**Robotic lawn mower for small gardens**

**Who and why**
- Owners of lawns up to 500 m² want the grass kept short without doing it themselves.
- Entry-level product: cost matters more than extra functions.
- 60,000 a year.

**What it must do**
- Keep 500 m² cut, working up to 10 hours a day.
- Cut 180 mm wide, at heights set by hand from 25 mm or lower to 55 mm or higher.
- Run 110 minutes on a charge.
- Climb a 30 % slope.
- Notice a fixed obstacle from any side, and back away undamaged.
- Go home when it rains.

**Limits**
- At most 600 mm long, 420 mm wide and 280 mm high.
- At most 8.5 kg, carried in one hand; the grip must take an 80 N pull.

**Safety**
- Robotic mower standard EN 50636-2-107.
- Blades at rest within 2 s of a stop, a lift or a tip-over.
- The stop control works with a press of 25 N or less anywhere on it, and withstands 25 N.

**Environment**
- Outdoors all season: sun, rain, wet clippings and grit. IP24.
- Owners rinse it and change blades themselves.

**Must work with**
- Our boundary wire.
- Our charging dock: a level tongue 48 mm wide and 12 mm thick, its underside 125.5 mm above the ground, with two contact strips 24 mm apart on that underside. It gives 21.5 V and at most 1.5 A.

**Who makes it**
- We mould plastics and assemble. Established suppliers cover metal cutting, pressing, casting, forging, powder metal, rubber, springs, extrusion, circuit boards, motors and batteries.

---

**What the lawn and the slope ask**

I allow 7.5 kg, or 74 N. A 30 % slope pulls back with 21 N, and grass adds perhaps 11 N of rolling drag. On wheels of 105 mm radius that is 32 x 0.105 / 2 = 1.7 Nm each.

At 0.4 m/s and 180 mm the mower sweeps 259 m² an hour. An 18 V, 2 Ah pack holds 36 Wh. At an average draw of 19.5 W it lasts 1.85 h, or about 480 m² of swath. Charging at 1.5 A takes at least 80 minutes, so ten hours give about three passes over 500 m², enough for a path that overlaps itself.

**Two driven wheels, two casters**

Two rear wheels with a motor each both drive and steer, and the mower turns on the spot. Four driven wheels would grip better. But the bought motor, gearbox and bearings of one drive weigh 0.48 kg; two more, with their flanges, shafts and wheels, pass 8.5 kg.

The battery stands behind the axle, which puts an estimated 70 % of the weight on the driven wheels. Casters of 70 mm carry the nose. Each stem can drop 8 mm, and a magnet in its end then leaves a Hall sensor: that is the lift signal.

**A dry box under a loose skin**

One rigid body would be cheaper, with bumps read from motor current. But at the rated 2.5 Nm the wheels push an obstacle with up to 2 x 2.5 / 0.105 = 48 N, as far as they grip. So the shell floats on four EPDM posts over a sealed chassis. Two magnets on the shell pass linear Hall sensors inside the cover, whose signals change as it moves.

The shell travels 8.7 mm fore and aft. Sideways at the axle a collar stops it after 3.7 mm, because the fenders' lips would otherwise come over the tyres' lugs.

The chassis is a PP-GF30 tub under an ABS cover. A 3 mm silicone cord in a 2.3 mm groove is squeezed by 23 %, and twelve screws close the joint. The visible skin is ASA, which stands sunlight.

**Taking torque through a wet wall**

Each drive is a cartridge that slides into a tube in the tub's side. A 20 W brushless motor at 6,100 rpm turns a 169:1 planetary gearbox: 36 rpm, 2.5 Nm rated and 4.5 Nm peak, against the 1.7 Nm needed.

The gearbox doesn't carry the wheel. A 12 mm stainless shaft runs in two 6001 bearings, 8 mm between centres. With 26 N on a wheel whose middle is 30 mm from the inner bearing, the outer one sees 26 x 30 / 8 = 98 N. A side force of 17 N at the ground adds 17 x 105 / 8 = 223 N; the bearing's static rating is about 2,360 N. At 4.5 Nm the 3 mm spring pin takes 4,500 / 8 = 560 N at each shear plane.

A lip seal runs on a stainless spacer. An O-ring, squeezed by 19 %, seals the PA6-GF30 flange in its tube; a 20° lead-in keeps the edge from cutting it. A sintered hub with a 22 mm hexagon is moulded into each PP-GF30 wheel, so the nut clamps metal on metal.

**Small blades that give way**

A fixed steel bar 180 x 18 x 2 mm weighs 51 g and hits a stone with all of it. Three hinged blades weigh 2.6 g each and swing back. Their pivots are at 64 mm and the tips reach 26 mm further: 180 mm across. At 3,100 rpm each pulls on its screw with 0.0026 x 0.0725 x 325² = 20 N.

A 50 W motor drives the disc directly; 0.15 Nm at that speed is 49 W. A guard surrounds the disc, with a comb in front that lets grass in. Its brim passes about 7 mm clear of the swivelling casters.

**Height without moving the contacts**

Raising the whole body by 40 mm would carry its charging contacts away from a 12 mm tongue. So the body stays, and motor, guard and disc move. A knob turns an acetal sleeve with a six-start thread of 48 mm lead: 300° gives 20 to 60 mm at five settings. The 11 N that hangs on it turns back with at most 11 x 48 / 2π = 84 Nmm, and a sprung ball holds about 330 Nmm. An EPDM bellows closes the chassis round the moving cup.

**Stopping**

The red button rocks on a hinge and holds two magnets under two Hall switches. A magnet in place means run, so a press, a lost magnet or a broken wire stops the mower. The switches let go at half stroke, where the spring needs 10 N at the button's middle and 20 N at its front edge.

The casters' sensors alone would miss a tip-over in which no caster drops, and a lift by the rear handle that leaves the mower hanging nose down. So an accelerometer on the main board must stop the blades as well, once the mower has leant more than 25° for 0.2 s; a 30 % slope is 16.7°. The accelerometer isn't in the model yet.

**Meeting the dock**

The mouth is 86 mm wide at its floor and narrows to about 49 mm, so it catches the tongue some 15 mm off line. Two sprung bronze leaves lie behind a sill, and ribs above guide the tongue onto them. Windows in the floor drain each bay.

**Processes at 60,000 a year**

This volume pays for steel moulds, so bosses, ribs, hinge arms and seats are moulded in. Drafted faces suit nearly everything; the cup that slides in its guide is formed by two jaws without draft. Bearing seats are bored after moulding. Shafts are turned, caster stems headed, and blades stamped, hardened and ground. Motors, gearboxes, battery, bearings, seals, switches and connectors are bought.

**Leads, assembly and service**

Leads to the front run along the chassis walls. The cutter's lead has a loop for its travel, and the cover's leads are long enough to plug in with the cover raised. The shell has one sealed M12 plug.

Bellows and height unit go into the tub first, then drives, casters, handle and boards, then the cover. Knob, wheels and posts follow, then the shell, guard, disc and battery. An owner changes a blade with one screw from below; four screws open the battery hatch.

**Check against the brief**

- 500 m²: about three passes in ten hours, calculated; to be tested on a real lawn.
- Cut: met, 180 mm wide and 20 to 60 mm high against 25 to 55 mm.
- 110 minutes: 36 / 19.5 h is 110 minutes with a new pack and no reserve, so an aged pack misses it. Cells of 2.5 Ah in the same size would give 45 / 19.5 h = 138 minutes; they must be fitted, and the draw is to be tested.
- 30 % slope: torque met. Grip needs a friction of up to about 0.65; to be tested on wet grass.
- Obstacles: to be tested. In a diagonal bump only about 1 mm is estimated between fender and tyre, so the first mouldings must be checked with the real rubber.
- Rain: two steel pins on top sense it; to be tested.
- Size: met, 526 x 372 x 252 mm within 600 x 420 x 280 mm.
- Mass: 7.5 kg, an estimate; to be weighed.
- Grip at 80 N: taken as a 172 mm beam between its screws, it sees 3,440 Nmm / 466 mm³ = 7.4 MPa, about a tenth of PP-GF30's strength: met for the bar. The screws are to be pull-tested.
- Stop control: 20 N at the front edge, calculated with nominal parts. At full stroke it would be 28 N, so the tolerances of spring, magnets and switches have to be worked out. Under a hard press two buffers on the cover support the tray; 25 N is to be tested.
- Blades still in 2 s: missed in some lifts and, without the accelerometer, in some tip-overs; otherwise to be tested. The tilt limit has to let a 30 % slope pass, so on level ground the rear wheels can be raised by about 100 mm, with the casters still loaded, before the blades are stopped. A lift sensor for the rear must be added before release. The rear wheels don't drop as the casters do, so what it senses and where it sits have still to be worked out; the model doesn't have it yet. Shorting the windings may drive up to 34 A, so three separate transistors carry it; measure this with the chosen motor.
- IP24, rinsing, grit and clippings, and EN 50636-2-107: to be tested.
- Dock and wire: the tongue has 0.3 mm of height to spare before tolerances; these must be added up, and the slot opened if they need more. Charging and wire pick-up are to be tested.
- Cost: not costed.

Two more points stay open. The central disc leaves over 90 mm uncut along a wall; the buyer must be asked about that. And the detent spring pushes up with about 16 N against the 11 N that hangs there, so the knob may ride up by its 0.3 mm of play. A softer spring of 8 N must replace it; that still holds 8 x 21 = 168 Nmm.

design.py (build123d, millimetres) builds the pieces and their assembly, and ends with product, the parts list, where each made piece names the folder of its shop programs. Its other words: bodies: what moves as one, the first standing still; joins: how the copies of a body hold; joints: a tree, each at 0 in the pose drawn; holds_by: the pair that keeps a setting, or hand, or load; lifted: off the floor for this move; stops: copies that meet at the end of a range; loops: pins that close a linkage; couples: gears, screws, belts and cables; followers: pushed along until they touch; rolls: how it runs on the floor; springs: their two ends; cables: drawn only; order: each copy with the way it comes from, and how far; show: about six seconds of the product at work; along: threaded on before the wire is fixed; flexes: a piece that bends as the hinge; slings: cloth or cord fast to two bodies; yearly: how many are made in a year; spec: the ratings, loads, sizes and flows of such a product; turn: leaves its place by turning; lead: screwed in along its way; drives: what moves each axis; tools: tool points with their payload; unit: two parts of one bought reducer or screw. Part 1 of 4:

FILE: design.py
"""Robotic lawn mower for 500 m2: floating shell, sealed chassis, two drive wheels, two casters, 180 mm blade disc.

Pieces are drawn with x forward from the rear axle, y to the mower's left and z up; the assembly turns the nose to -y.
"""
import math
from bisect import bisect
from functools import cache

from build123d import *


ADD, CUT, KEEP = Mode.ADD, Mode.SUBTRACT, Mode.INTERSECT
LOW = (Align.CENTER, Align.CENTER, Align.MIN)
SIDES = (1, -1)
WALL, SHELL_WALL, COVER_WALL = 2.4, 3, 3.5
DRAFT = 1
MOULDED_PRESS = 0.08
FAR = 450

# Thread-forming screws (pilot hole, clearance hole, boss)
TINY, SMALL, LARGE = (1.7, 2.7, 4.8), (2.3, 3.3, 6.4), (3.1, 4.4, 8.2)

# ---- Top shell
AXLE_Z = 105
DECK_Z = 229
DECK = [(20, 229), (82, 228), (151, 222.5), (212, 213), (270, 200), (317, 185), (353, 172), (400, 152)]
SHOULDER = [(70, 194), (128, 194.5), (170, 192), (220, 187), (260, 181), (296, 172.5), (332, 161.5), (358, 152.5), (400, 136)]
SEAM_GAP = 0.3
# Half rings run from the tail's middle to the nose's middle
HOOD_CREASE = [(-111, 0), (-111, 55), (-111, 90), (-107, 113), (-96, 126), (-74, 131), (-30, 132), (26, 130.5), (82, 127), (151, 118), (212, 105),
               (270, 89), (317, 73), (349, 62), (352.5, 31), (353.5, 0)]
HOOD_FOOT = [(-128, 0, 188), (-128, 58, 188), (-127.5, 96, 188), (-122, 122, 188), (-107, 137, 188), (-80, 144, 188), (-30, 153, 188), (28, 165, 188),
             (86, 167, 191), (156, 156, 193), (217, 141, 187.5), (275, 120.5, 178), (325, 97, 164), (358, 80, 152.5), (363.5, 40, 151), (365.3, 0, 150)]
HOOD_CORNER = 13
FENDER_CREASE = [(-148, 0, 163), (-148, 58, 163), (-146.5, 104, 164), (-140, 135, 167), (-128.5, 162, 170), (-106, 182.3, 168), (-80, 181.2, 197),
                 (-44, 180.5, 217.5), (0, 180.2, 226.5), (45, 180.5, 218.5), (84, 181.3, 193), (104, 182.2, 168), (104, 0, 168)]
FENDER_ROOT = [(-120, 0, 198), (-120, 56, 198), (-118.5, 90, 200), (-112.5, 109, 206), (-103, 119, 212), (-89, 122, 216), (-66, 121, 221),
               (-36, 120, 224), (0, 120, 225), (42, 120, 219), (80, 120, 199), (96, 120, 182), (96, 0, 182)]
FENDER_FOOT = [(-152, 0), (-152, 59), (-150.5, 106), (-143, 139), (-134, 167), (-122, 186), (-84, 186), (-44, 186), (0, 186), (46, 186), (86, 186), (108, 186), (108, 0)]
FENDER_CORNERS = (5, 11)
ARCH_R, ARCH_SEAM_ANGLE, FENDER_END_Z = 108.5, 46, 86
TAIL_EDGE = [(0, 145), (81, 145), (106, 109), (138, 107), (158, 86)]
SKIRT_SCREWS = [(122, 137), (205, 120), (280, 94), (330, 55)]
REAR_SCREWS, REAR_EAR_Z = [(-137, 45), (-133.5, 114)], 158

# ---- Skirt
SKIRT_LEDGE = [(62, 0, 208), (66, 180.8, 208), (84, 181.3, 193), (103, 182, 170), (119, 182.5, 145), (133, 182.3, 124), (148, 181, 114), (170, 179.3, 112),
               (209, 175, 112), (250, 168.5, 112), (293, 161, 112), (323, 150.5, 112), (344, 132, 112), (359, 99, 112), (368, 48, 112), (371, 0, 112)]
SKIRT_SCOOP = [(68, 0, 212), (71, 162, 212), (88, 164, 196), (108, 167, 173), (124, 171, 150), (138, 174, 131), (151, 175, 122), (170, 174, 119.5),
               (208, 170, 119.5), (249, 163.8, 119.5), (291.5, 156.8, 119.5), (321, 147, 120), (341.5, 130, 120.5), (357, 98, 121), (366.3, 47.5, 121), (369.3, 0, 121)]
SKIRT_TOP = [(72, 0, 226), (76, 160, 226), (94, 161.5, 214), (113, 162, 206), (127, 162, 203), (139, 162, 202), (151, 161.5, 201), (168, 160.5, 199),
             (204, 158, 196), (243, 153.5, 191), (283, 147, 182), (312, 139, 174), (335, 125, 166), (353, 96, 161), (363.5, 47, 158), (366.5, 0, 157)]
SKIRT_OPENING = [(40, 0), (40, 128), (120, 127), (200, 109), (272, 85), (320, 47), (325, 0)]
SKIRT_Z, CHIN_Z, CHIN_HALF, SKIRT_LEAN = 58, 43, 128, 2
RIB_Z, RIB_PITCH, RIBS, RIB_HEIGHT, GROOVE = 59.5, 11.2, 4, 2, 3.6
BUMPER_END = [(174, 57), (211, 110)]
MOUTH_X, MOUTH_Z, MOUTH_HALF = 372, (122, 144), (43, 38)
MOUTH_FRAME = [(52, 107), (41, 149)]
INSERT_SCREW, INSERT_EAR_Z = (343, 42), 146

# ---- Top panel, lids and stop button
PANEL = [(-106, 0), (-106, 89), (-16, 89), (4, 94), (24, 103), (42, 104.8), (90, 101), (154, 89.5), (197, 76), (236, 60), (271, 42), (296, 33), (323.5, 25), (324, 0)]
PANEL_CORNERS = {1: 17, 2: 0, 12: 6}
PANEL_WALL, PANEL_GAP, LEDGE = 2.2, 0.4, 4.5
# The hump along x: half width at the deck, half width at the crease, height of the crease, crown
HUMP = [(-90, 80, 65, 242.5, 1.5), (-12, 81, 65, 242.3, 2), (10, 87, 64.5, 242.2, 2), (32, 96, 64, 242, 2.2), (60, 96, 63.5, 241.3, 2.4), (100, 92, 61.5, 239, 2.6),
        (140, 85, 59.5, 235.3, 2.8), (192, 70.5, 54, 228.3, 3), (236, 52, 44, 216.5, 2.2), (274, 31, 29, 200.2, 0.8), (292, 22, 20, 190, 0.5)]
KEYPAD_LID = [(-55.5, 0), (-55.5, 46.5), (-74, 46.5), (-74, 79.5), (-12, 80.5), (10, 87), (28, 95), (42, 95.5), (60, 64), (60.5, 0)]
KEYPAD_LID_CORNERS = {1: 1, 2: 1, 3: 13, 4: 0, 7: 7, 8: 3}
HEIGHT_LID = [(72, 0), (72, 63), (99, 91), (145, 83.5), (187, 71.5), (192, 53), (194.5, 0)]
HEIGHT_LID_CORNERS = {1: 3, 2: 4, 4: 5, 5: 8}
LID_GAP, FINGER = 1, (64.5, 16)
FINGER_DISH = (15, 232, 234)  # radius, floor and rim
PLINTH_X, PLINTH_HALF, PLINTH_Z = (-105, -56.3), 45, 235
BUTTON_X, BUTTON_HALF, BUTTON_Z = (-101, -61), 36.5, (224, 252)
RAIN_X, RAIN_Y, RAIN_D = 296, 3.2, 3
RAIN_PIN = (9, 4.2, 3.6, 1.5)  # shank's length; head's diameter, height and dome
TIP_SCREW_X, TIP_Z = 311, 176.5
# Hinges: x and z of the pin, y of the lug that two arms straddle; a lid's front edge, the gap it needs to swing, and the depth of its arms
HEIGHT_HINGE, KEYPAD_HINGE, BUTTON_HINGE = (214, 217, 41), (84, 233.5, 41), (-42, 227, 23)
HEIGHT_EDGE, KEYPAD_EDGE = (193.5, 3.9, 9.5), (60.6, 2.6, 10.5)
HINGE_PIN, ARM_WIDTH, LEG_DEPTH, ARM_PITCH, ARM_RELIEF, LUG_WIDTH, EYE_R = (3, 12), 3.4, 9, 8.4, 1, 4, 3.3
LID_SWING, STOP_PIN_R, STOP_PIN_RISE, LID_RIB = 96, 16, 8, (90, 1.8)
LID_RESTS, REST_Z, STRIKER_HEAD = [(-56, 58), (100, 58)], 226, 1.8
BUTTON_SWING, BUTTON_SPRING_X = 7, -80
STOP_MAGNET, BUTTON_FOOT_Z, BUTTON_FOOT_WIDTH = (-88, 48), (213.5, 217), 8

# ---- Console tray and shell posts
TRAY_Z = 203
TRAY = [(-106, 0), (-106, 100), (-88, 114), (44, 122), (160, 110), (210, 99), (219, 58), (235, 50), (244, 28), (244, 0)]
TRAY_SCREWS, PANEL_SCREWS = [(-84, 104), (48, 113), (148, 100)], [(-89, 68, 216), (68, 82, 216), (235, 20, TRAY_Z + WALL)]
POSTS, POST_NECK, POST_FOOT, SPIGOT = [(-58, 94), (194, 88)], 14, 3, (6.4, 2.5)
FLOAT, SIDE_FLOAT = 8, 3  # the shell's travel; sideways at the axle it is less, so that the fenders' lips stay outboard of the tyres' lugs
BUMP, BUMP_Z, SPRING_SEAT_Z, BUFFER_Z, TRAY_RIB, STOP_LEAD = (82, 54), 198.5, 222, 200.5, (-67.5, 176, 71, 9), (168, 103)
# Each bump magnet lies behind its linear sensor, which so tells the way that the shell moves: 1.7 mT, or 50 mV, a millimetre
BUMP_MAGNET = (BUMP[0] - 2.5, BUMP[1])
SENSOR_MAGNET, LID_MAGNET, MAGNET_PLAY = (5, 2), (6, 3), 0.1
# A stop magnet gives its sensor 79 mT at rest and 8 mT with the button pressed home; the sensor lets go at 22 mT, after half of the stroke
STOP_SENSOR, STOP_SENSOR_Z, STOP_SENSOR_HOLES = (14, 23, 6), BUTTON_FOOT_Z[1] + 2, [(-7, 7.4)]

# ---- Drive wheels
WHEEL_Y, WHEEL_WIDTH = 176, 36
TYRE_R, RIM_R, LUG_R, LUGS = 100, 87, AXLE_Z, 20
TYRE_WALL, TYRE_FACE, WHEEL_WALL, SPOKES = 8, 3, 3.5, 3
SPOKE_HALF, SLOT_HALF, SLOT_R, WINDOW_R, WINDOW_DEPTH = ((20, 14.5), (80, 24)), (5.5, 10), (29, 81), 82, 10
HUB_D, HUB_Z, SPOKE_CROWN = 28, (-25, -12), [(17, 1), (50, 3.2), (RIM_R - 1, 0)]
SHAFT_D, SHAFT_FLATS, FLAT_RUNOUT = 12, 9, 1
HUB_HEXAGON, HUB_NOSE, HUB_PLAY = 22, (17, 2.5), 0.08

# ---- Charging insert and rear panel
INSERT_X, THROAT_X, THROAT_HALF, THROAT_Z, SILL_X = (331, 366), 351, 25, 122.4, 357
CONTACT_Y, CONTACT_SCREW_X, CONTACT = 12, 337.5, (8, 0.3)
CONTACT_LEGS, CONTACT_ANGLES, CONTACT_BEND, CONTACT_RAIL = (3.5, 10.7, 3.2), (18, 35), 1.5, 2.9
TONGUE_SLOT, TONGUE_RIBS = 12.3, (-19, 0, 19)  # for a dock's tongue of 48 x 12
DRAIN, DRAIN_X, DRAIN_Y = (10, 6), SILL_X - 0.5, (-21, -CONTACT_Y, 0, CONTACT_Y, 21)
REAR_Z, REAR_HALF = (102, 155), 157
# The warning signs are plain pads
PLAQUES, PLAQUE, PLAQUE_X, PLAQUE_Z, TRIANGLES, TRIANGLE = (-33, 0, 33), (27, 15), -150, 124, [(124, 63), (120, 81)], (14, 13)

# ---- Chassis
TUB_X, TUB_HALF, TUB_R, TUB_WALL, TUB_DRAFT = (-100, 315), 113, 40, 3.5, 1.5
BELLY_Z, FLOOR_Z, STEP_X, RIM_Z = 76, 104, 28, 140
CORD, CORD_GROOVE = 3, (3.8, 2.3)
SCREW_OUT, LUG_DEPTH, LUG_WEB, EAR_FLARE = 8, 13, 2.6, 30
COVER_SCREWS = [(x, TUB_HALF + SCREW_OUT) for x in (-52, 55, 150, 245)] + [(TUB_X[0] - SCREW_OUT, 50), (TUB_X[1] + SCREW_OUT, 64)]
SWITCH_AT, SWITCH, SWITCH_TABS = (-63, 100), (20, 15, 23), (3.5, 6)  # y and z in the rear wall; body, depth and bezel; half pitch and length
LOW_Z, HOOD_Z, HOOD_X, HOOD_HALF, DOME_R, DOME_BEVEL = 152, 196, (-92, 112), 70, 59, 6
KEYPAD_X, KEYPAD_HALF, KEYPAD_Z, KEYS = (-24, 40), 50, 216, [(x, y) for x in (-4, 18) for y in (-24, 0, 24)]
LAMPS, MEMBRANE, KEY_WINDOW, KEY_HEIGHT = [(30, y) for y in (-12, 0, 12)], (60, 96, 0.2, 6), 16, 7
SOCKET, SOCKET_THREAD, SOCKET_PLUG, VENT = (250, 0), 16, (26, 32), (-40, -23)  # M12 panel socket; height and reach of its angled plug
BATTERY, BAY_X, BAY_Z = (46, 109.5, 74.7), -50, 156
HATCH, HATCH_SCREWS, HATCH_GAP, HATCH_RIB = (68, 148), [(BAY_X - 18, 68), (BAY_X + 18, 68)], 2, 10
GASKET, GASKET_OPENING, BATTERY_PAD, BATTERY_PLUG = (64, 126.8, 3), (50, 113.5), (36, 50, 10), (12.9, 5.2, 5, 6)
HANDLE_PATH, HANDLE_Z, HANDLE_WIDTH = [(-132, 0), (-132, 53), (-106, 53), (-84, 86), (-36, 86)], 62, 16
HANDLE_SCREWS = [(-72, 86), (-38, 86)]

# ---- Boards (middle, size, holes from the middle)
PCB = 1.6
MAIN_AT, MAIN_SIZE, MAIN_HOLES = (-14, 0, 166), (132, 116), [(-52, 44), (58, 50)]
BOUNDARY_AT, BOUNDARY_SIZE, BOUNDARY_HOLES = (295, 0, 116), (22, 132), [(0, 40)]
KEYPAD_AT, KEYPAD_SIZE, KEYPAD_HOLES = (8, 0, 207.1), (54, 88), [(-20, 37), (20, 37)]
HALL_SIZE, HALL_HOLES = (16, 46), [(0, 19)]
BATTERY_LEAD = (-46, -20)
# Sockets, from each board's middle
MAIN_PLUGS = {"battery": (-57, -26), "switch": (-57, -6.5), "stop": (-57, 26), "shell": (-22, 46), "keypad": (-8, 0), "left": (14, 46), "right": (26, -46), "cutter": (56, 12),
              "boundary": (56, -19), "left bump": (56, 37), "right bump": (56, -37)}
BOUNDARY_PLUGS = {"main": (-4, 0), "left": (-4, 26), "right": (-4, -26)}
KEYPAD_PLUG, HALL_PLUG, PLUG_HEIGHT = (-20, 0), (0, 8.5), 6

# ---- Drive cartridges (z runs outward from the end of the chassis tube)
TUBE_Y, TUBE_BORE, TUBE_SCREWS = 124, 37, (25, 16)
FLANGE_RING, GLAND_BORE, GLAND_WIDTH, GLAND_RIBS, GLAND_RIB_R = (36, 2), 39.8, 2.7, 30, 19.6
LEAD_IN, LEAD_IN_ANGLE, LEAD_IN_R = 1.5, 20, 0.3  # of the O-rings on flange and height sleeve, to ISO 3601-2
GEARBOX, GEAR_RATIO, GEARBOX_Z, GEARBOX_SCREW_R = (32, 44), 169, -12, 10.5
DRIVE_MOTOR, MOTOR_NOSE, MOTOR_SHAFT, MOTOR_FLAT, OUTPUT = (36, 50), (26, 5), 4, 1.5, (8, 12)
BEARING, LIP_SEAL = (12, 28, 8), (16, 28, 5)  # 6001-2RS
BEARING_SEAT, FLANGE_WELL, FLANGE_END = BEARING[1] - 0.04, 26.9, 2 * BEARING[2] + LIP_SEAL[2] + 2
BORE_CLIP = (29.4, 23.6, 1.2, 1.3)  # DIN 472, 28: groove, inside, thickness, groove's width
CROSS_PIN, CROSS_PIN_Z, WHEEL_NUT = (3, 14), -4.5, 8
SHAFT_COLLAR, SHAFT_BORE, SHAFT_BORE_Z, SPACER_BORE = 15, 8.2, 1.5, 12.05

# ---- Casters
CASTER_X, CASTER_Y, TRAIL, CASTER_R, CASTER_HALF, CASTER_DROP = 277, 85, 22, 35, 20, 8
STEM_D, STEM_Z, FORK_Z, TOWER_Z, CAP_Z = 8, (74.5, 131), (77, 93), (94, 118), 133
BUSH, CASTER_AXLE_D, FORK_HALF = (10, 8.5, 15, 1), 6, 21
STEM_PLAY = 0.3  # 0.23 is left once a bush is pressed in, so that the caster drops by its own weight
TOWER_RING, TOWER_SHOULDER, CAP_BORE, CAP_STANDOFF = (16, 2), 112, 19.4, 4.5
STEM_CLIP, AXLE_CLIP = (7, 14, 0.9), (5, 11, 0.7)  # DIN 6799: groove, outside, thickness

# ---- Height unit and cutter (what rides with the blades is measured up from them)
CUTTER_X, BLADE_Z, CUT_HEIGHTS = 135, 40, (20, 60)
BLADE, BLADE_EYE, BLADE_HOLE, BLADE_R, BLADES = (35, 18, 0.6), 9, 5.2, 64, 3
BLADE_SCREW, BLADE_SCREW_SOCKET = (6.5, 4.9, 8.8, 2.6), (2.5, 1.8)  # length, shoulder, head and its height; across flats and depth
BLADE_SCREW_RELIEF = (3.1, 1.1)
CUTTER_HUB_D, HUB_PILOT = (44, 20), (14, 2.5)
DISC_R, DISC_Z, HUB_SCREW_R, CUTTER_HUB_Z = 76, (1.2, 7), 15, (9.5, 15.5, 24.5)
CUP_R, CUP_Z, EAR_R, KEY = 46, (25.5, 111), 51, (3, 49)
CUTTER_MOTOR, CUTTER_SHAFT, MOTOR_SCREW_R, GUARD_SCREW_R, GUARD_R, GUARD_WALL = (52, 50), 8, 18, 34, 97, 3
GUARD_EAVES, GUARD_DROP, GUARD_BRIM, COMB_PITCH, COMB_TEETH, COMB_TOOTH = 4, 5, 4, 11, 15, 2.4
SHAFT_SHOULDER, SHAFT_END, SHAFT_TAP, HUB_WASHER = 10, -21, 11, (4.3, 12, 1)
BELLOWS_R, BELLOWS_WALL, BELLOWS_FLANGE, RIDGE, FOLDS = (51, 58), 0.8, 1.2, 0.3, 5
WELL_R, WELL_COLLAR, DRUM_SCREW_R, DRUM_SCREWS, DRUM_Z, MOTOR_RING, MOTOR_GROOVE = 60.5, 9, 71, 8, 148, (44, 2), (2.7, 1.55)
THREAD_R, LEAD, STARTS, THREAD_CREST, THREAD_FLANK = (31.8, 34.4), 48, 6, 2.2, 30
NUT_HEIGHT, SLEEVE_Z, NECK_D, STUB, THRUST_D = 17, (127, 188), 20, (13, 5, 4), 29
SLEEVE_BRIM_R, BRIM_GAP, PROP_HALF = 50, 0.5, 24
NECK_PLAY, NECK_MOUTH_Z = 0.3, SLEEVE_Z[1] + 3.3
CUTTER_LEAD = polar(40.5, 150)
DIAL_R, DIAL_Z, KNOB_R, KNOB_Z, DETENT_R, BALL, STEPS = 40, 208, 30, (210.2, 228), 21, 5, 5
KNOB_TURN = (CUT_HEIGHTS[1] - CUT_HEIGHTS[0]) * 360 / LEAD
DETENT_Z, TOOTH_SPAN, BLADE_BEVEL = 196, 24, 20
# Coil springs (wire, outside, active coils, free length)
SPRINGS = {"button": (1, 11, 5, 31), "detent": (0.7, 4.7, 8, 14.5)}


# ---------------------------------------------------------------- shapes that many pieces use
def slope(degrees):
    return math.tan(math.radians(degrees))


def polar(r, degrees):
    return r * math.cos(math.radians(degrees)), r * math.sin(math.radians(degrees))


def both(points):
    """Each place on the left, and its twin on the right."""
    return [(p[0], side * p[1], *p[2:]) for p in points for side in SIDES]


def along(table, x):
    """The columns of a table at x, on a smooth curve through its rows."""
    k = min(max(bisect([row[0] for row in table], x) - 1, 0), len(table) - 2)
    before, a, b, after = table[max(k - 1, 0)], table[k], table[k + 1], table[min(k + 2, len(table) - 1)]
    h = b[0] - a[0]
    t = (x - a[0]) / h
    values = [(1 + 2 * t) * (1 - t) ** 2 * a[i] + t * t * (3 - 2 * t) * b[i] + h * t * (1 - t) ** 2 * (b[i] - before[i]) / (b[0] - before[0])
              + h * t * t * (t - 1) * (after[i] - a[i]) / (after[0] - a[0]) for i in range(1, len(a))]
    return values if len(values) > 1 else values[0]


def deck(x):
    return DECK_Z if x <= DECK[0][0] else along(DECK, x)


def loop(half):
    """A whole ring from its left half."""
    return [Vector(*p) for p in half] + [Vector(p[0], -p[1], *p[2:]) for p in half[-2:0:-1]]


def runs(points, corners, pace=None):
    """Splines through a ring's points, from corner to corner."""
    n, pace = len(points), pace or points
    stops = sorted({*corners, *(-k % n for k in corners)})
    edges = []
    for a, b in zip(stops, stops[1:] + [stops[0] + n]):
        steps = [0]
        for k in range(a, b):
            steps.append(steps[-1] + (pace[(k + 1) % n] - pace[k % n]).length)
        through = [points[k % n] for k in range(a, b + 1)]
        edges.append(Edge.make_line(*through) if b - a == 1 else Edge.make_spline(through, parameters=steps))
    return Wire(edges)


def inset(points, by):
    """A level ring, moved inward."""
    moved = []
    for k, p in enumerate(points):
        a, b = [Vector(d.Y, -d.X).normalized() for d in (p - points[k - 1], points[(k + 1) % len(points)] - p)]
        moved.append(p + (a + b) * (by / (1 + a.dot(b))))
    return moved


def outline(half, corners, inside=0):
    """A symmetric outline: smooth between its corners, which have the radii given."""
    points = inset(loop(half), inside)
    face = Face(runs(points, corners))
    for k, radius in corners.items():
        if radius:
            face = face.fillet_2d(radius, [min(face.vertices(), key=lambda v: (Vector(v) - points[i]).length) for i in {k, -k}])
    return face if face.normal_at().Z > 0 else -face


def skin(halves, corners, wall=0):
    """A solid ruled from ring to ring, bottom to top; the first and last ring are level. With wall: the room inside it."""
    rings = [loop(half) for half in halves]
    n, moved = len(rings[0]), []
    for j, ring in enumerate(rings):
        moved.append([])
        for k, p in enumerate(ring):
            ups = [q for q in (j and p - rings[j - 1][k], j < len(rings) - 1 and rings[j + 1][k] - p) if q]
            normals = [way.cross(up).normalized() for way in (p - ring[k - 1], ring[(k + 1) % n] - p) for up in ups]
            shift = Vector()
            for _ in range(12 if wall else 0):
                shift += sum((m * (wall - shift.dot(m)) for m in normals), Vector()) / len(normals)
            moved[-1].append(p + (shift if 0 < j < len(rings) - 1 else Vector(shift.X, shift.Y, -wall)))
    return Solid.make_loft([runs(ring, corners, rings[1]) for ring in moved], ruled=True)


def level(half, z, inside):
    """A half ring carried to the height z, and moved inward."""
    return [(p.X, p.Y, z) for p in inset(loop([p[:2] for p in half]), inside)[:len(half)]]


def across(edges, half=FAR):
    """A side view (x, z), drawn out to both sides."""
    face = Plane.XZ * Face(Wire(edges))
    return Solid.extrude(face.translate((0, -half, 0)), (0, 2 * half, 0))


def lengthwise(edges, x0, x1):
    """A front view (y, z), drawn out along x."""
    return Solid.extrude(Plane.YZ.offset(x0) * Face(Wire(edges)), (x1 - x0, 0, 0))


def lines(*points):
    return [Edge.make_line(a, b) for a, b in zip(points, points[1:])]


def prism(face, z0=0, z1=300):
    return Solid.extrude(face.translate((0, 0, z0)), (0, 0, z1 - z0))


def cone(x, y, z0, z1, d, draft=DRAFT):
    """A round boss or hole that is d across at z1 and widens toward z0."""
    plane = Plane((x, y, z0), z_dir=(0, 0, 1 if z1 > z0 else -1))
    if not draft:
        return Solid.make_cylinder(d / 2, abs(z1 - z0), plane)
    return Solid.make_cone(d / 2 + abs(z1 - z0) * slope(draft), d / 2, abs(z1 - z0), plane)


def pilot(x, y, mouth, end, size):
    """The cored hole of a thread-forming screw; it narrows from its mouth."""
    return cone(x, y, mouth, end, size[0] + 0.12 - 2 * abs(end - mouth) * slope(0.6), 0.6)


def rod(start, way, d, length):
    return Solid.make_cylinder(d / 2, length, Plane(start, z_dir=way))


def pad(xs, ys, z0, z1, r=0, draft=DRAFT):
    """A block with round corners that spans xs and ys at z1 and widens toward z0."""
    wires = []
    for z, grow in ((z0, abs(z1 - z0) * slope(draft)), (z1, 0)):
        wire = Wire.make_rect(abs(xs[1] - xs[0]) + 2 * grow, abs(ys[1] - ys[0]) + 2 * grow, Plane(((xs[0] + xs[1]) / 2, (ys[0] + ys[1]) / 2, z)))
        wires.append(Face(wire).fillet_2d(r + grow, wire.vertices()).outer_wire() if r else wire)
    return Solid.make_loft(wires, ruled=True) if draft else Solid.extrude(Face(wires[0]), (0, 0, z1 - z0))


def turned(*profile, x=0, y=0):
    """A profile (r, z), revolved about an upright axis."""
    return Solid.revolve(Plane.XZ * Face(Wire(lines(*profile, profile[0]))), 360, Axis.Z).translate((x, y, 0))


def wedge(y, width, z_wide, draft=0.6):
    """A slice across y that has this width at z_wide and narrows downward (upward, if draft is negative)."""
    half = lambda z: width / 2 + (z - z_wide) * slope(draft)
    return lengthwise(lines(*[(y + side * half(z), z) for side, z in ((1, z_wide - 60), (1, z_wide + 60), (-1, z_wide + 60), (-1, z_wide - 60), (1, z_wide - 60))]), -FAR, FAR)


# ---------------------------------------------------------------- the skin
@cache
def under_deck(depth=0):
    curve = [(x, z - depth) for x, z in DECK]
    return across([Edge.make_spline(curve, tangents=[(1, 0), (1, -0.45)]), *lines(curve[-1], (curve[-1][0], 0), (-200, 0), (-200, DECK_Z - depth), curve[0])])


@cache
def under_shoulder(depth=0):
    curve = [(x, z - depth) for x, z in SHOULDER]
    return across([Edge.make_spline(curve), *lines(curve[-1], (FAR, curve[-1][1] - 15), (FAR, 0), (0, 0), (0, curve[0][1]), curve[0])])


def before_seam(gap=0):
    """All that lies ahead of the line where the fender meets the skirt."""
    x, z = polar(200, ARCH_SEAM_ANGLE)
    return across(lines((-gap, AXLE_Z + gap), (x - gap, AXLE_Z + z + gap), (FAR, AXLE_Z + z + gap), (FAR, 0), (-gap, 0), (-gap, AXLE_Z + gap)))


@cache
def wheel_arch():
    front, rear = [(side * x, AXLE_Z + z) for x, z in [polar(ARCH_R, 2)] for side in SIDES]
    foot, splay = 24, (AXLE_Z - SKIRT_Z) * slope(2)
    heel, toe = (front[0] + splay, SKIRT_Z + foot), (front[0] + splay + foot, SKIRT_Z - 0.5)
    return across([Edge.make_three_point_arc(rear, (0, AXLE_Z + ARCH_R), front), *lines(front, heel), Edge.make_tangent_arc(heel, (0.06, -1), toe),
                   *lines(toe, (toe[0], 0), (rear[0] - AXLE_Z * slope(2), 0), rear)])


@cache
def shell_body(wall=0):
    """Hood, fenders and tail as one solid; with wall, the room inside."""
    crease, foot = [Vector(x, y, deck(x)) for x, y in HOOD_CREASE], [Vector(p) for p in HOOD_FOOT]
    upper, lower = [[tuple(a + (a - b) * 0.2) for a, b in zip(*pair)] for pair in ((crease, foot), (foot, crease))]
    hood = skin([[(x, y, 40) for x, y, _ in lower], lower, upper, level(upper, 260, 2)], [HOOD_CORNER], wall)
    fenders = skin([[(x, y, 60) for x, y in FENDER_FOOT], FENDER_CREASE, FENDER_ROOT, [(x / 2, y / 2, 214) for x, y, _ in FENDER_ROOT]], FENDER_CORNERS, wall)
    return (hood & under_deck(wall)) + fenders


def under_tail(gap=0):
    """All that lies under the top shell's rear edge."""
    half = [(FAR, FENDER_END_Z - gap), *[(y - 0.6 * gap, z - gap) for y, z in TAIL_EDGE[:0:-1]]]
    view = Face(Wire(lines((FAR, 0), *half, *[(-y, z) for y, z in half[::-1]], (-FAR, 0), (FAR, 0))))
    return lengthwise(view.fillet_2d(8, [v for v in view.vertices() if abs(v.X) < FAR]).edges(), -FAR, -60)


def shoulder_seat(x):
    return round(along(SHOULDER, x) + 2.5)


@cache
def top_shell_outside():
    with BuildPart() as outside:
        add(shell_body())
        add(prism(outline(PANEL, PANEL_CORNERS, -PANEL_GAP), 150) - under_deck(PANEL_WALL + 0.2), mode=CUT)
        add(prism(outline(PANEL, PANEL_CORNERS, LEDGE), 150) & pad((-200, 262), (-FAR, FAR), 100, 300, draft=0), mode=CUT)
        add([cone(RAIN_X, 0, 200, 180, 15), pad(*button_plan(2), 240, 215, 5), cone(TIP_SCREW_X, 0, 200, TIP_Z, SMALL[2] + 1), cone(TIP_SCREW_X, 0, 200, TIP_Z - 4, SMALL[1], 0)], mode=CUT)
    return outside.part


@cache
def top_shell_inside():
    with BuildPart() as inside:
        add(shell_body(SHELL_WALL))
        add(prism(outline(PANEL, PANEL_CORNERS, -PANEL_GAP - WALL), 150) - under_deck(PANEL_WALL + 0.2 + WALL), mode=CUT)
        add(cone(TIP_SCREW_X, 0, TIP_Z + 11, TIP_Z - 2, SMALL[2] + 5), mode=CUT)
        for places, seat, size in ((SKIRT_SCREWS, shoulder_seat, SMALL), (TRAY_SCREWS, lambda x: TRAY_Z + WALL, LARGE), (REAR_SCREWS, lambda x: REAR_EAR_Z, SMALL)):
            for x, y in both(places):
                add(cone(x, y, seat(x) + 42, seat(x), size[2], 0.6) - pilot(x, y, seat(x) - 0.5, seat(x) + 43, size), mode=CUT)
        add([under_shoulder(-SEAM_GAP) & before_seam(SEAM_GAP), wheel_arch(), under_tail()])
    return inside.part


def make_top_shell():
    with BuildPart() as shell:
        add(top_shell_outside())
        add(top_shell_inside(), mode=CUT)
    return shell.part


def skirt_wall(z, proud=0):
    """The skirt's lower wall at the height z."""
    flat = loop([p[:2] for p in SKIRT_LEDGE])
    out = [p - q for p, q in zip(flat, inset(flat, 1))]
    return [(*tuple(p + way * ((ledge[2] - z) * slope(SKIRT_LEAN) + proud))[:2], z) for p, way, ledge in zip(flat, out, SKIRT_LEDGE)]


@cache
def skirt_body(wall=0):
    return skin([skirt_wall(30), SKIRT_LEDGE, SKIRT_SCOOP, SKIRT_TOP, level(SKIRT_TOP, 240, 1)], [1], wall) & under_shoulder(wall)


def mouth(x0, x1, grow, draft):
    """The charging mouth's outline, grown, from x0 to x1."""
    wires = []
    for x, more in ((x0, grow + (x1 - x0) * slope(draft)), (x1, grow)):
        (z0, z1), (y0, y1) = MOUTH_Z, MOUTH_HALF
        wire = Wire.make_polygon([(y0 + more, z0 - more), (y1 + more, z1 + more / 2), (-y1 - more, z1 + more / 2), (-y0 - more, z0 - more)])
        wires.append(Plane.YZ.offset(x) * Face(wire).fillet_2d(3, wire.vertices()).outer_wire())
    return Solid.make_loft(wires, ruled=True)


def mouth_frame():
    """It carries the skirt's lower wall up from the bumper, round the charging mouth."""
    (y0, z0), (y1, z1) = MOUTH_FRAME
    wires = []
    for x, more in ((MOUTH_X - 14, 3), (MOUTH_X + 2, 0)):
        wire = Wire.make_polygon([(y0 + more, z0 + more / 6), (y1 + more, z1 + more / 6), (-y1 - more, z1 + more / 6), (-y0 - more, z0 + more / 6)])
        wires.append(Plane.YZ.offset(x) * Face(wire).fillet_2d(5, wire.vertices().group_by(Axis.Y)[-1]).outer_wire())
    return Solid.make_loft(wires, ruled=True) & skin([skirt_wall(z, 0.5) for z in (z0 - 2, z1 + 2)], [1])


@cache
def skirt_outside():
    profile = [(RIB_Z - 0.8, -0.8)]
    for k in range(RIBS):
        groove = RIB_Z + (k + 1) * RIB_PITCH
        profile += [(groove - RIB_PITCH + (GROOVE / 2 if k else 1), RIB_HEIGHT), (groove - GROOVE / 2, RIB_HEIGHT), (groove - 0.6, 0.3), (groove + 0.6, 0.3)]
    profile += [(groove + GROOVE / 2, RIB_HEIGHT), (groove + 4, RIB_HEIGHT), (groove + 6, -0.8)]
    (x0, z0), (x1, z1) = BUMPER_END
    with BuildPart() as outside:
        add(skirt_body() & before_seam())
        add(skin([skirt_wall(z, proud) for z, proud in profile], [1]) & across(lines((x0, z0), (x1, z1 + 2), (FAR, z1 + 2), (FAR, z0), (x0, z0))))
        add(mouth_frame() & under_shoulder(0.4))
        add(prism(outline(SKIRT_OPENING, {1: 0, 5: 12}), 150), mode=CUT)
        for x, y in both(SKIRT_SCREWS):
            add(cone(x, y, shoulder_seat(x) - 8, shoulder_seat(x), 11))
            add(cone(x, y, shoulder_seat(x) - 4, shoulder_seat(x) + 1, SMALL[1], 0), mode=CUT)
    return outside.part


@cache
def skirt_inside():
    chin = [Edge.make_three_point_arc((-CHIN_HALF, SKIRT_Z), (0, CHIN_Z), (CHIN_HALF, SKIRT_Z))]
    with BuildPart() as inside:
        add(skirt_body(SHELL_WALL))
        for x, y in both(SKIRT_SCREWS):
            add(cone(x, y, shoulder_seat(x) - 10, shoulder_seat(x) - WALL, 7))
        for x, y in both([INSERT_SCREW]):
            add(cone(x, y, 160, INSERT_EAR_Z, SMALL[2]) - pilot(x, y, INSERT_EAR_Z - 0.5, 161, SMALL), mode=CUT)
        # Ribs roof the charging throat, and lead the dock's tongue down onto the contacts
        roof = THROAT_Z + CONTACT_RAIL + TONGUE_SLOT
        rib = across(lines((THROAT_X - 10, 165), (THROAT_X - 9, roof), (THROAT_X + 3, roof), (INSERT_X[1], MOUTH_Z[1] + 1.5), (INSERT_X[1], 165), (THROAT_X - 10, 165)))
        add([rib & wedge(y, 1.5, roof) for y in TONGUE_RIBS], mode=CUT)
        add([wheel_arch(), lengthwise(chin + lines((CHIN_HALF, SKIRT_Z), (FAR, SKIRT_Z), (FAR, 0), (-FAR, 0), (-FAR, SKIRT_Z), (-CHIN_HALF, SKIRT_Z)), 0, FAR)])
    return inside.part


def skirt_mouth():
    return mouth(MOUTH_X - 13, MOUTH_X + 1, 0, -2)


def make_skirt():
    with BuildPart() as skirt:
        add(skirt_outside())
        add([skirt_inside(), skirt_mouth()], mode=CUT)
    return skirt.part


@cache
def hump(wall=0):
    """The raised middle of the top, which the panel and both lids are cut from."""
    sections = []
    for k in range(25):
        x = HUMP[0][0] + k * (HUMP[-1][0] - HUMP[0][0]) / 24
        base, half, z, crown = along(HUMP, x)
        fall = Vector(base - half + 1, -max(z - deck(x), 0) - 1).normalized()
        edge = Vector(half + wall * fall.Y / (1 + fall.X), z - wall)
        foot = edge + fall * ((z - deck(x) + 9) / -fall.Y if z - deck(x) > 0 else 9 / -fall.Y)
        wire = Wire([Edge.make_three_point_arc((-edge.X, edge.Y), (0, edge.Y + crown), edge), *lines(edge, foot, (-foot.X, foot.Y), (-edge.X, edge.Y))])
        sections.append(Plane.YZ.offset(x) * wire)
    x, z, r = KEYPAD_LID[2][0], DECK_Z, 15.5
    rear = across([Edge.make_three_point_arc((x + wall, z), (x + r - (r - wall) * 0.707, z + (r - wall) * 0.707), (x + r, z + r - wall)),
                   *lines((x + r, z + r - wall), (x + 3 * r, z + 2 * r - wall), (FAR, z + 2 * r - wall), (FAR, 100), (x + wall - 3, 100), (x + wall, z))])
    return Solid.make_loft(sections) & rear


def lid_opening(half, corners, edge):
    """A lid's outline with its gap all round, and the wider gap at its hinge."""
    wider = [(x + (edge[1] - LID_GAP) * (k >= len(half) - 2), y) for k, (x, y) in enumerate(half)]
    return prism(outline(wider, {k: r and r + 0.5 for k, r in corners.items()}, -LID_GAP), 190)


def button_plan(grow):
    return (BUTTON_X[0] - grow, BUTTON_X[1] + grow), (-BUTTON_HALF - grow, BUTTON_HALF + grow)


def finger_dish(less, z0, z1):
    """Under the notch in the height lid, from the panel's bridge forward."""
    return cone(FINGER[0], 0, z0, z1, 2 * (FINGER_DISH[0] - less), 5) & pad((FINGER[0] + 4 + less, FAR), (-FAR, FAR), z0, z1)


@cache
def top_panel_outside():
    with BuildPart() as outside:
        add([under_deck(), hump() & pad((36, FAR), (-FAR, FAR), 100, 300, draft=0)])
        add(prism(outline(PANEL, PANEL_CORNERS), 150), mode=KEEP)
        add([lid_opening(KEYPAD_LID, KEYPAD_LID_CORNERS, KEYPAD_EDGE), lid_opening(HEIGHT_LID, HEIGHT_LID_CORNERS, HEIGHT_EDGE)], mode=CUT)
        # The finger's dish drains through a hole
        add(finger_dish(-2, FINGER_DISH[2], FINGER_DISH[1] - 2 * PANEL_WALL))
        add([finger_dish(PANEL_WALL, 250, FINGER_DISH[1]), cone(FINGER[0] + 9, 0, FINGER_DISH[1] + 1, FINGER_DISH[1] - 3, 3)], mode=CUT)
        add(pad(PLINTH_X, (-PLINTH_HALF, PLINTH_HALF), DECK_Z - 3, PLINTH_Z, 2.5))
        chamfer(outside.faces().sort_by(Axis.Z).filter_by(lambda f: abs(f.center().Z - PLINTH_Z) < 0.01 and f.area > 1000)[0].edges(), 0.6)
        add(pad(*button_plan(1.5), PLINTH_Z + 1, 220, 7.5, 0.6), mode=CUT)
        add([cone(RAIN_X, y, 200, 175, RAIN_D - MOULDED_PRESS, 0) for y in (RAIN_Y, -RAIN_Y)], mode=CUT)
        add(pad((RAIN_X - 3, RAIN_X + 3), (-7, 7), 200, round(deck(RAIN_X)) - 1.5, 2.9, 10), mode=CUT)
    return outside.part


@cache
def top_panel_inside():
    with BuildPart() as inside:
        add([under_deck(PANEL_WALL), hump(PANEL_WALL) & pad((35, FAR), (-FAR, FAR), 100, 300, draft=0)])
        add(finger_dish(0, 250, FINGER_DISH[1] - PANEL_WALL), mode=CUT)
        add(pad((PLINTH_X[0] + 4, PLINTH_X[1] - 4.5), (PANEL_WALL - PLINTH_HALF, PLINTH_HALF - PANEL_WALL), 220, PLINTH_Z - PANEL_WALL, 1))
        add([pad((-65, -55), (y - 7, y + 7), 220, PLINTH_Z - PANEL_WALL) for y in (BUTTON_HINGE[2], -BUTTON_HINGE[2])])
        for x, y, z in both(PANEL_SCREWS) + [(TIP_SCREW_X, 0, TIP_Z)]:
            add(cone(x, y, z + 20, z, SMALL[2] - 0.4, 0.6) - pilot(x, y, z - 0.5, z + 21, SMALL), mode=CUT)
        add(pad((RAIN_X - 3.6, RAIN_X + 3.6), (-RAIN_Y - 3.6, RAIN_Y + 3.6), 200, round(deck(RAIN_X)) - 6, 3.5), mode=CUT)
    return inside.part


def make_top_panel():
    with BuildPart() as panel:
        add(top_panel_outside())
        add(top_panel_inside(), mode=CUT)
    return panel.part


def arm_places(hinge):
    return [side * hinge[2] + way * ARM_PITCH / 2 for side in SIDES for way in SIDES]


def stop_pin(hinge):
    """x and z of the pin that the legs of an open lid's arms bear on."""
    back, rise = polar(STOP_PIN_R, STOP_PIN_RISE)
    return hinge[0] - back, hinge[1] + rise


def leg_point(hinge, down, ahead):
    """A point of an arm's leg, which leans forward so that it meets the stop pin at the lid's full swing."""
    lean = LID_SWING - 90 - STOP_PIN_RISE + math.degrees(math.asin((EYE_R + HINGE_PIN[0] / 2) / STOP_PIN_R))
    (a, b), (c, d) = polar(down, lean - 90), polar(ahead, lean)
    return hinge[0] + a + c, hinge[1] + b + d


def bend_radius(hinge, edge):
    """Inside an arm's bend, which swings round the panel's edge."""
    return hinge[0] - edge[0] + ARM_RELIEF


def arm_toe(hinge, edge):
    return leg_point(hinge, bend_radius(hinge, edge) + 3, LEG_DEPTH - EYE_R)


def lid_level(x, depth=0):
    """Just inside a lid's skin, or this far under it."""
    return x, along(HUMP, x)[2] + 0.3 - depth


@cache
def swan_neck(hinge, edge):
    """The side view of an arm that curves under the panel's edge to its pin, drawn out to both sides."""
    (x, z, _), r, depth = hinge, bend_radius(hinge, edge), edge[2]
    heel, eye = leg_point(hinge, math.sqrt(r * r - EYE_R ** 2), -EYE_R), (leg_point(hinge, 0, -EYE_R), leg_point(hinge, 0, EYE_R))
    inner, outer, sole = (edge[0], z + math.sqrt(r * r - (r - ARM_RELIEF) ** 2)), (x - r - depth, z), leg_point(hinge, r + depth, 0)
    view = Face(Wire([*lines(inner, lid_level(inner[0] - 0.2), lid_level(outer[0] - 0.3), outer), Edge.make_three_point_arc(outer, (x, z - r - depth), sole),
                      *lines(sole, arm_toe(hinge, edge), leg_point(hinge, STOP_PIN_R - 3, LEG_DEPTH - EYE_R), eye[1]), Edge.make_three_point_arc(eye[1], (x, z + EYE_R), eye[0]),
                      *lines(eye[0], heel), Edge.make_three_point_arc(heel, Vector(x, z) + Vector(polar(r, 225)), inner)]))
    return across(view.fillet_2d((r - STOP_PIN_R) / 2, [view.vertices().sort_by_distance(heel)[0]]).edges(), 150)


@cache
def swan_necks(hinge, edge):
    """Four arms, each running out in a rib under the lid."""
    (x, z, _), (length, width), root = hinge, LID_RIB, edge[0] - edge[2] + 2
    stations = [(root - length * k / 4, edge[2] * (1 - k / 4) + 0.2) for k in range(5)]
    rib = across(lines(*[lid_level(at) for at, _ in stations], *[lid_level(*station) for station in stations[::-1]], lid_level(root)), 150)
    with BuildPart() as arms:
        for y in arm_places(hinge):
            add([swan_neck(hinge, edge) & wedge(y, ARM_WIDTH, z), rib & wedge(y, width, z + 8)])
        add(rod((x, -60, z), (0, 1, 0), HINGE_PIN[0] + 0.2, 120), mode=CUT)
    return arms.part


def lid_plan(name):
    return prism(outline(*{"keypad": (KEYPAD_LID, KEYPAD_LID_CORNERS), "height": (HEIGHT_LID, HEIGHT_LID_CORNERS)}[name]), 180)


@cache
def lid_outside(name):
    with BuildPart() as outside:
        add(hump() & lid_plan(name))
        if name == "height":
            add(cone(FINGER[0], 0, 250, 230, 2 * FINGER[1]), mode=CUT)
    return outside.part


@cache
def lid_inside(name):
    x, y = LID_RESTS[name == "height"]
    with BuildPart() as inside:
        add([hump(PANEL_WALL), under_deck(PANEL_WALL + 0.3)])
        # Bosses for the two steel screws that the tray's magnets hold
        add([cone(x, side * y, 250, REST_Z + STRIKER_HEAD, TINY[2], 0.6) - pilot(x, side * y, REST_Z + STRIKER_HEAD - 0.5, 251, TINY) for side in SIDES], mode=CUT)
    return inside.part


def lid(name, hinge, edge):
    with BuildPart() as part:
        add(lid_outside(name))
        add(lid_inside(name), mode=CUT)
        add(swan_necks(hinge, edge))
    return part.part


def make_keypad_lid():
    return lid("keypad", KEYPAD_HINGE, KEYPAD_EDGE)


def make_height_lid():
    return lid("height", HEIGHT_HINGE, HEIGHT_EDGE)


def magnet_pocket(x, y, face, magnet, way):
    return cone(x, y, face - way, face + way * magnet[1], magnet[0] + MAGNET_PLAY, 0)

def make_stop_button():
    (x, z, _), (z0, z1) = BUTTON_HINGE, BUTTON_Z
    middle, flange = sum(BUTTON_X) / 2, PLINTH_Z - PANEL_WALL
    with BuildPart() as button:
        add(pad(*button_plan(0), z0, z1, 6.5))
        fillet(button.faces().sort_by(Axis.Z)[-1].edges(), 2)
        add([pad((middle - 3.5, middle + 3.5), (side * (BUTTON_HALF - 0.7), side * 45), z1 + 1, PLINTH_Z - 1, 0.5) for side in SIDES], mode=CUT)
        add([pad((middle - 16, middle - 13.5), (side * 34, side * (BUTTON_HALF + 4.5)), z0, flange) for side in SIDES])
        add([pad((BUTTON_X[1] - 2, x), (y - ARM_WIDTH / 2 + 0.1, y + ARM_WIDTH / 2 - 0.1), z0, z + 2.5) for y in arm_places(BUTTON_HINGE)])
        add([rod((x, y - ARM_WIDTH / 2, z), (0, 1, 0), 2 * (z - z0) - 0.2, ARM_WIDTH) for y in arm_places(BUTTON_HINGE)])
        add(rod((x, -40, z), (0, 1, 0), HINGE_PIN[0] + 0.2, 80), mode=CUT)
        add(pad(*button_plan(-WALL), z0 - 1, z1 - WALL, 4.5), mode=CUT)
        # Seat of the return spring
        add(cone(BUTTON_SPRING_X, 0, z1 - 1, z1 - 9, 8) - cone(BUTTON_SPRING_X, 0, z1 - 10, z1 - WALL, 4.6))
        # A foot on each side holds a magnet up under a stop sensor; a press takes both away
        (sole, top), half, wall = BUTTON_FOOT_Z, BUTTON_FOOT_WIDTH / 2, BUTTON_HALF - 1.8
        for mx, my in both([STOP_MAGNET]):
            side = math.copysign(1, my)
            view = [(side * y, z) for y, z in ((wall, z0 + 1), (wall + 2.25, z0 + 1), (wall + 2.8, top), (abs(my), top), (abs(my), sole), (wall + 0.5, sole))]
            add([lengthwise(lines(*view, view[0]), mx - 9, mx + 9) & pad((mx - half + 0.2, mx + half - 0.2), (-60, 60), z0 + 2, sole), cone(mx, my, top, sole, 2 * half + 0.4)])
            add(magnet_pocket(mx, my, top, SENSOR_MAGNET, -1), mode=CUT)
    return button.part


def rear_wall(inside):
    """The tail's wall, moved inward."""
    rings = [[(p.X, p.Y, z) for p in inset(loop([tuple(Vector(a) + (Vector(*b, 60) - Vector(a)) * ((a[2] - z) / (a[2] - 60)))[:2] for a, b in zip(FENDER_CREASE[:6], FENDER_FOOT)]
                                                 + [(-60, 184), (-60, 0)]), inside)[:8]] for z in (REAR_Z[0] - 28, REAR_Z[1] + 6 + inside)]
    return skin(rings, [5, 6])


@cache
def rear_panel_outside():
    with BuildPart() as outside:
        add([rear_wall(SHELL_WALL + 0.5), rear_wall(0.2) & under_tail(0.5)])
        with BuildSketch(Plane.YZ.offset(PLAQUE_X)):
            with Locations(*[(y, PLAQUE_Z) for y in PLAQUES]):
                Rectangle(*PLAQUE, align=(Align.CENTER, Align.MIN))
            with Locations(*[(y, z) for z, y in both(TRIANGLES)]):
                Polygon((-TRIANGLE[0] / 2, 0), (TRIANGLE[0] / 2, 0), (0, TRIANGLE[1]), align=None)
            fillet(vertices(), 1)
        extrude(amount=3, taper=-5)
        add(pad((-FAR, -100), (-REAR_HALF, REAR_HALF), 0, REAR_EAR_Z, draft=0.6), mode=KEEP)
    return outside.part


def rear_ears():
    return [pad((-160, x + 5), (y - 6, y + 6), REAR_EAR_Z + 1, REAR_EAR_Z - WALL, 3) - cone(x, y, REAR_EAR_Z - 4, REAR_EAR_Z + 2, SMALL[1], 0) for x, y in both(REAR_SCREWS)]


@cache
def rear_panel_inside():
    z = REAR_Z[0]
    edge = [(FAR, z - 6), (141, z - 6), (132, z), (104, z + 1), (71, z + 6), (58, z + 20)]
    with BuildPart() as inside:
        add([rear_wall(2 * SHELL_WALL + 0.5), rear_wall(SHELL_WALL + 0.2) & under_tail(SHELL_WALL + 0.8)])
        add(rear_ears(), mode=CUT)
        add(lengthwise(lines((FAR, 0), *edge, *[(-y, z) for y, z in edge[::-1]], (-FAR, 0), (FAR, 0)), -FAR, FAR))
    return inside.part


def make_rear_panel():
    with BuildPart() as panel:
        add(rear_panel_outside())
        add(rear_panel_inside(), mode=CUT)
    return panel.part


def button_floor():
    """Height of the button's rear edge when it is pressed home."""
    (x, z, _), turn = BUTTON_HINGE, math.radians(BUTTON_SWING)
    rear = BUTTON_X[0] - (BUTTON_Z[1] - BUTTON_Z[0]) * slope(DRAFT)
    return z + (rear - x) * math.sin(turn) + (BUTTON_Z[0] - z) * math.cos(turn)


def lug(hinge, first, last):
    """The side view of a lid's lug: it carries hinge pin and stop pin, and runs out as a rib from first to last."""
    (x, z, _), (sx, sz), top = hinge, stop_pin(hinge), TRAY_Z + WALL
    crown = [(sx + dx, sz + dz) for dx, dz in (polar(EYE_R, turn) for turn in (170, 130, 90))] + [(x + dx, z + dz) for dx, dz in (polar(EYE_R, turn) for turn in (80, 55, 25))]
    return across([*lines(crown[5], (last, top + 2), (last + 0.1, top - 1), (first - 0.2, top - 1), (first, top + 7), (sx - 9, top + 9), crown[0]),
                   Edge.make_three_point_arc(*crown[:3]), *lines(*crown[2:4]), Edge.make_three_point_arc(*crown[3:])])


def stop_sensor_screws():
    """Each sensor's flange points outward."""
    return [(STOP_MAGNET[0] + beside, side * (STOP_MAGNET[1] - back)) for side in SIDES for back, beside in both(STOP_SENSOR_HOLES)]


def make_console_tray():
    top, (rib_x0, rib_x1, rib_y, rib) = TRAY_Z + WALL, TRAY_RIB
    with BuildPart() as tray:
        with BuildSketch(Plane.XY.offset(TRAY_Z)):
            Polygon(*[(p.X, p.Y) for p in loop(TRAY)[::-1] if p.Y], align=None)
            fillet(vertices(), 8)
        extrude(amount=WALL)
        well = (KEYPAD_X[0] - FLOAT - 1, KEYPAD_X[1] + FLOAT + 1), (-KEYPAD_HALF - SIDE_FLOAT - 1, KEYPAD_HALF + SIDE_FLOAT + 1)
        add([pad(*[(a - 1.8, b + 1.8) for a, b in well], top - 1, top + 8, 12), cone(CUTTER_X, 0, top - 1, top + 8, 2 * (DIAL_R + FLOAT + 3.2))])
        add([pad((rib_x0, rib_x1), (side * rib_y - 1, side * rib_y + 1), top - 1, top + rib) for side in SIDES])
        add([pad((x - 1, x + 1), (-rib_y, rib_y), top - 1, top + rib - 1.5) for x in (rib_x0 + 1.5, CUTTER_X - 25, rib_x1 - 1.5)])
        # Lugs; the lids' arms swing through slots on both sides of theirs
        x, z, y = BUTTON_HINGE
        button_lug = across([Edge.make_three_point_arc((x - EYE_R, z), (x, z + EYE_R), (x + EYE_R, z)), *lines((x + EYE_R, z), (x + 8, top - 1), (x - 8, top - 1), (x - EYE_R, z))])
        for hinge, side_view in ((HEIGHT_HINGE, lug(HEIGHT_HINGE, 160, 233)), (KEYPAD_HINGE, lug(KEYPAD_HINGE, 49, 109)), (BUTTON_HINGE, button_lug)):
            add([side_view & wedge(side * hinge[2], LUG_WIDTH, hinge[1], -0.6) for side in SIDES])
        for (x, _, y), back, beside in ((HEIGHT_HINGE, 30, 2.2), (KEYPAD_HINGE, 22, 2.4)):
            add([pad((x - back, x + 13), (side * y + way * beside, side * y + way * 6.6), top + 0.5, TRAY_Z - 1, 1) for side in SIDES for way in SIDES], mode=CUT)
        add([rod((x, -60, z), (0, 1, 0), HINGE_PIN[0] - MOULDED_PRESS, 120) for x, z, _ in pin_places()], mode=CUT)
        # Collars round the keypad and the dial leave the shell room to float, and end its travel
        add([pad(*well, top + 12, TRAY_Z - 1, 10), cone(CUTTER_X, 0, top + 12, TRAY_Z - 1, 2 * (DIAL_R + FLOAT + 1))], mode=CUT)
        # Hollow posts: lid rests, the spring's seat, the button's stops
        for x, y, z, d, roof in [(*p, REST_Z, 9.6, LID_MAGNET[1] + 2) for p in both(LID_RESTS)] + [(BUTTON_SPRING_X, 0, SPRING_SEAT_Z, 14, 2)] + [(-100, y, button_floor(), 7, 2) for y in (14, -14)]:
            add(cone(x, y, top - 1, z, d))
            add(cone(x, y, TRAY_Z - 1, z - roof, d - 4), mode=CUT)
        add(cone(BUTTON_SPRING_X, 0, SPRING_SEAT_Z - 1, SPRING_SEAT_Z + 7, 8))
        add([cone(BUTTON_SPRING_X, 0, SPRING_SEAT_Z - 3, SPRING_SEAT_Z + 5, 4), *[magnet_pocket(x, y, REST_Z, LID_MAGNET, -1) for x, y in both(LID_RESTS)]], mode=CUT)
        # Stalks of the two bump magnets, and posts of the two stop sensors
        for x, y in both([BUMP_MAGNET]):
            add(cone(x, y, TRAY_Z + 1, BUMP_Z, 8.4))
            add([cone(x, y, top + 1, BUMP_Z + 4, 4.4), magnet_pocket(x, y, BUMP_Z, SENSOR_MAGNET, 1)], mode=CUT)
        for x, y in stop_sensor_screws():
            add(cone(x, y, top - 1, STOP_SENSOR_Z, SMALL[2]))
            add([pilot(x, y, STOP_SENSOR_Z + 0.5, STOP_SENSOR_Z - 8.5, SMALL), cone(x, y, TRAY_Z - 1, STOP_SENSOR_Z - 10.2, 3)], mode=CUT)
        for x, y, z in both(PANEL_SCREWS):
            if z > top:
                add(cone(x, y, top - 1, z, 11.4))
                add(cone(x, y, TRAY_Z - 1, z - WALL, 7), mode=CUT)
            add(cone(x, y, z - WALL - 1, z + 1, SMALL[1], 0), mode=CUT)
        for places, d in ((both(TRAY_SCREWS), LARGE[1]), (both(POSTS), POST_NECK)):
            add([cone(x, y, TRAY_Z - 1, top + 0.5, d, 0) for x, y in places], mode=CUT)
        # The stop sensors' leads are laid into open notches
        add([pad((STOP_LEAD[0] - 3, STOP_LEAD[0] + 3), (side * (STOP_LEAD[1] - 4), side * 120), top + 0.5, TRAY_Z - 1, 2.5) for side in SIDES], mode=CUT)
    return tray.part


def pin_places():
    """x, z and y of the three hinge pins and the two stop pins on the left."""
    return [HEIGHT_HINGE, KEYPAD_HINGE, BUTTON_HINGE, *[(*stop_pin(hinge), hinge[2]) for hinge in (HEIGHT_HINGE, KEYPAD_HINGE)]]


def make_shell_post():
    neck, top, hole = POST_NECK / 2, TRAY_Z + WALL - LOW_Z, SPIGOT[0] / 2 + 0.3
    with BuildPart() as post:
        add(turned((hole, 0), (9.5, 0), (9.5, 4), (8, 9), (8, top - 11), (9.5, top - WALL - 3), (9.5, top - WALL), (neck, top - WALL), (neck, top), (neck + 1.8, top), (neck + 1.8, top + 1.5),
                   (neck - 0.6, top + 5), (5.1, top + 5), (4.6, POST_FOOT), (hole, POST_FOOT)))
    return post.part


def make_rain_pin():
    (length, head, height, dome), r = RAIN_PIN, RAIN_D / 2
    with BuildPart() as pin:
        add(turned((0, -length), (r - 0.3, -length), (r, 0.5 - length), (r, 0), (head / 2, 0), (head / 2, height), (0, height)))
        fillet(pin.edges().sort_by(Axis.Z)[-1], dome)
    return pin.part


def funnel(less, floor):
    """The charging insert's outline, moved inward, over a floor given by points (x, z)."""
    x0, x1 = INSERT_X
    rings = [[(x0 + less + lean, THROAT_HALF + 2 - less - lean), (THROAT_X - 0.7 * (2 - less), THROAT_HALF + 2 - less - lean), (x1 + 2, MOUTH_HALF[0] + 10 - 1.6 * less - lean)] for lean in (0.6, 0)]
    walls = Solid.make_loft([Wire.make_polygon([(x, y, h) for x, y in ring] + [(x, -y, h) for x, y in ring[::-1]]) for ring, h in zip(rings, (116, INSERT_EAR_Z + less))], ruled=True)
    first, last = (x0 - 1, floor[0][1]), (x1 + 3, floor[-1][1])
    return walls & across(lines(first, *floor, last, (last[0], 160), (first[0], 160), first))


def funnel_floor():
    """The leaves' floor, the sill that hides their tips from the dock's tongue, and the ramp from the mouth up to it."""
    sill = THROAT_Z + CONTACT_RAIL
    return [(SILL_X - 0.1, THROAT_Z), (SILL_X, sill), (SILL_X + 0.8, sill), (INSERT_X[1] - 2, MOUTH_Z[0] - 0.2)]


def behind_nose():
    return cone(INSERT_X[1] - 200, 0, INSERT_EAR_Z + 1, 110, 2 * 197.4, 0.6)


def make_charging_insert():
    x0, z1 = INSERT_X[0], INSERT_EAR_Z
    with BuildPart() as insert:
        add(funnel(0, [(SILL_X, THROAT_Z - 2)]))
        add([pad((INSERT_SCREW[0] - 5, INSERT_SCREW[0] + 5), (side * THROAT_HALF, side * (INSERT_SCREW[1] + 5)), z1, z1 - WALL, 1) for side in SIDES])
        add(behind_nose(), mode=KEEP)
        add(funnel(2, funnel_floor()), mode=CUT)
        # Rails keep each contact from turning, and the dock's tongue from bending it too far
        rails = [side * CONTACT_Y + way * (CONTACT[0] / 2 + 0.9) for side in SIDES for way in SIDES]
        add([pad((x0 + 1, SILL_X + 0.4), (y - 0.65, y + 0.65), THROAT_Z - 1, THROAT_Z + CONTACT_RAIL) for y in rails])
        # Each bay between the rails drains through a window behind the sill
        add([pad((DRAIN_X - DRAIN[0], DRAIN_X), (y - DRAIN[1] / 2, y + DRAIN[1] / 2), THROAT_Z + 1, THROAT_Z - 3, 1, 0) for y in DRAIN_Y], mode=CUT)
        add([cone(x, y, THROAT_Z - 1, THROAT_Z - 11, SMALL[2]) for x, y in both([(CONTACT_SCREW_X, CONTACT_Y)])])
        add([pilot(x, y, THROAT_Z + 0.5, THROAT_Z - 9.9, SMALL) for x, y in both([(CONTACT_SCREW_X, CONTACT_Y)])], mode=CUT)
        add([cone(x, y, z1 - 4, z1 + 1, SMALL[1], 0) for x, y in both([INSERT_SCREW])], mode=CUT)
        add([pad((x0 - 1, x0 + 4), (y - 2, y + 2), z1 + 1, THROAT_Z + 5) for y in (CONTACT_Y, -CONTACT_Y)], mode=CUT)
    return insert.part


def make_charging_contact():
    """A leaf that the dock's tongue presses down; its screw is the origin."""
    (width, t), (foot, rise, nose), (angle, fall), r = CONTACT, CONTACT_LEGS, CONTACT_ANGLES, CONTACT_BEND
    with BuildPart() as contact:
        with BuildSketch(Plane.XZ):
            with BuildLine():
                flat = Line((-foot, t / 2), (foot, t / 2))
                up = JernArc(flat @ 1, flat % 1, r + t / 2, angle)
                ramp = PolarLine(up @ 1, rise, angle)
                over = JernArc(ramp @ 1, ramp % 1, r + t / 2, -angle - fall)
                PolarLine(over @ 1, nose, -fall)
            trace(line_width=t)
        extrude(amount=width / 2, both=True)
        add(cone(0, 0, -1, 1, SMALL[1] - 0.1, 0), mode=CUT)
    return contact.part
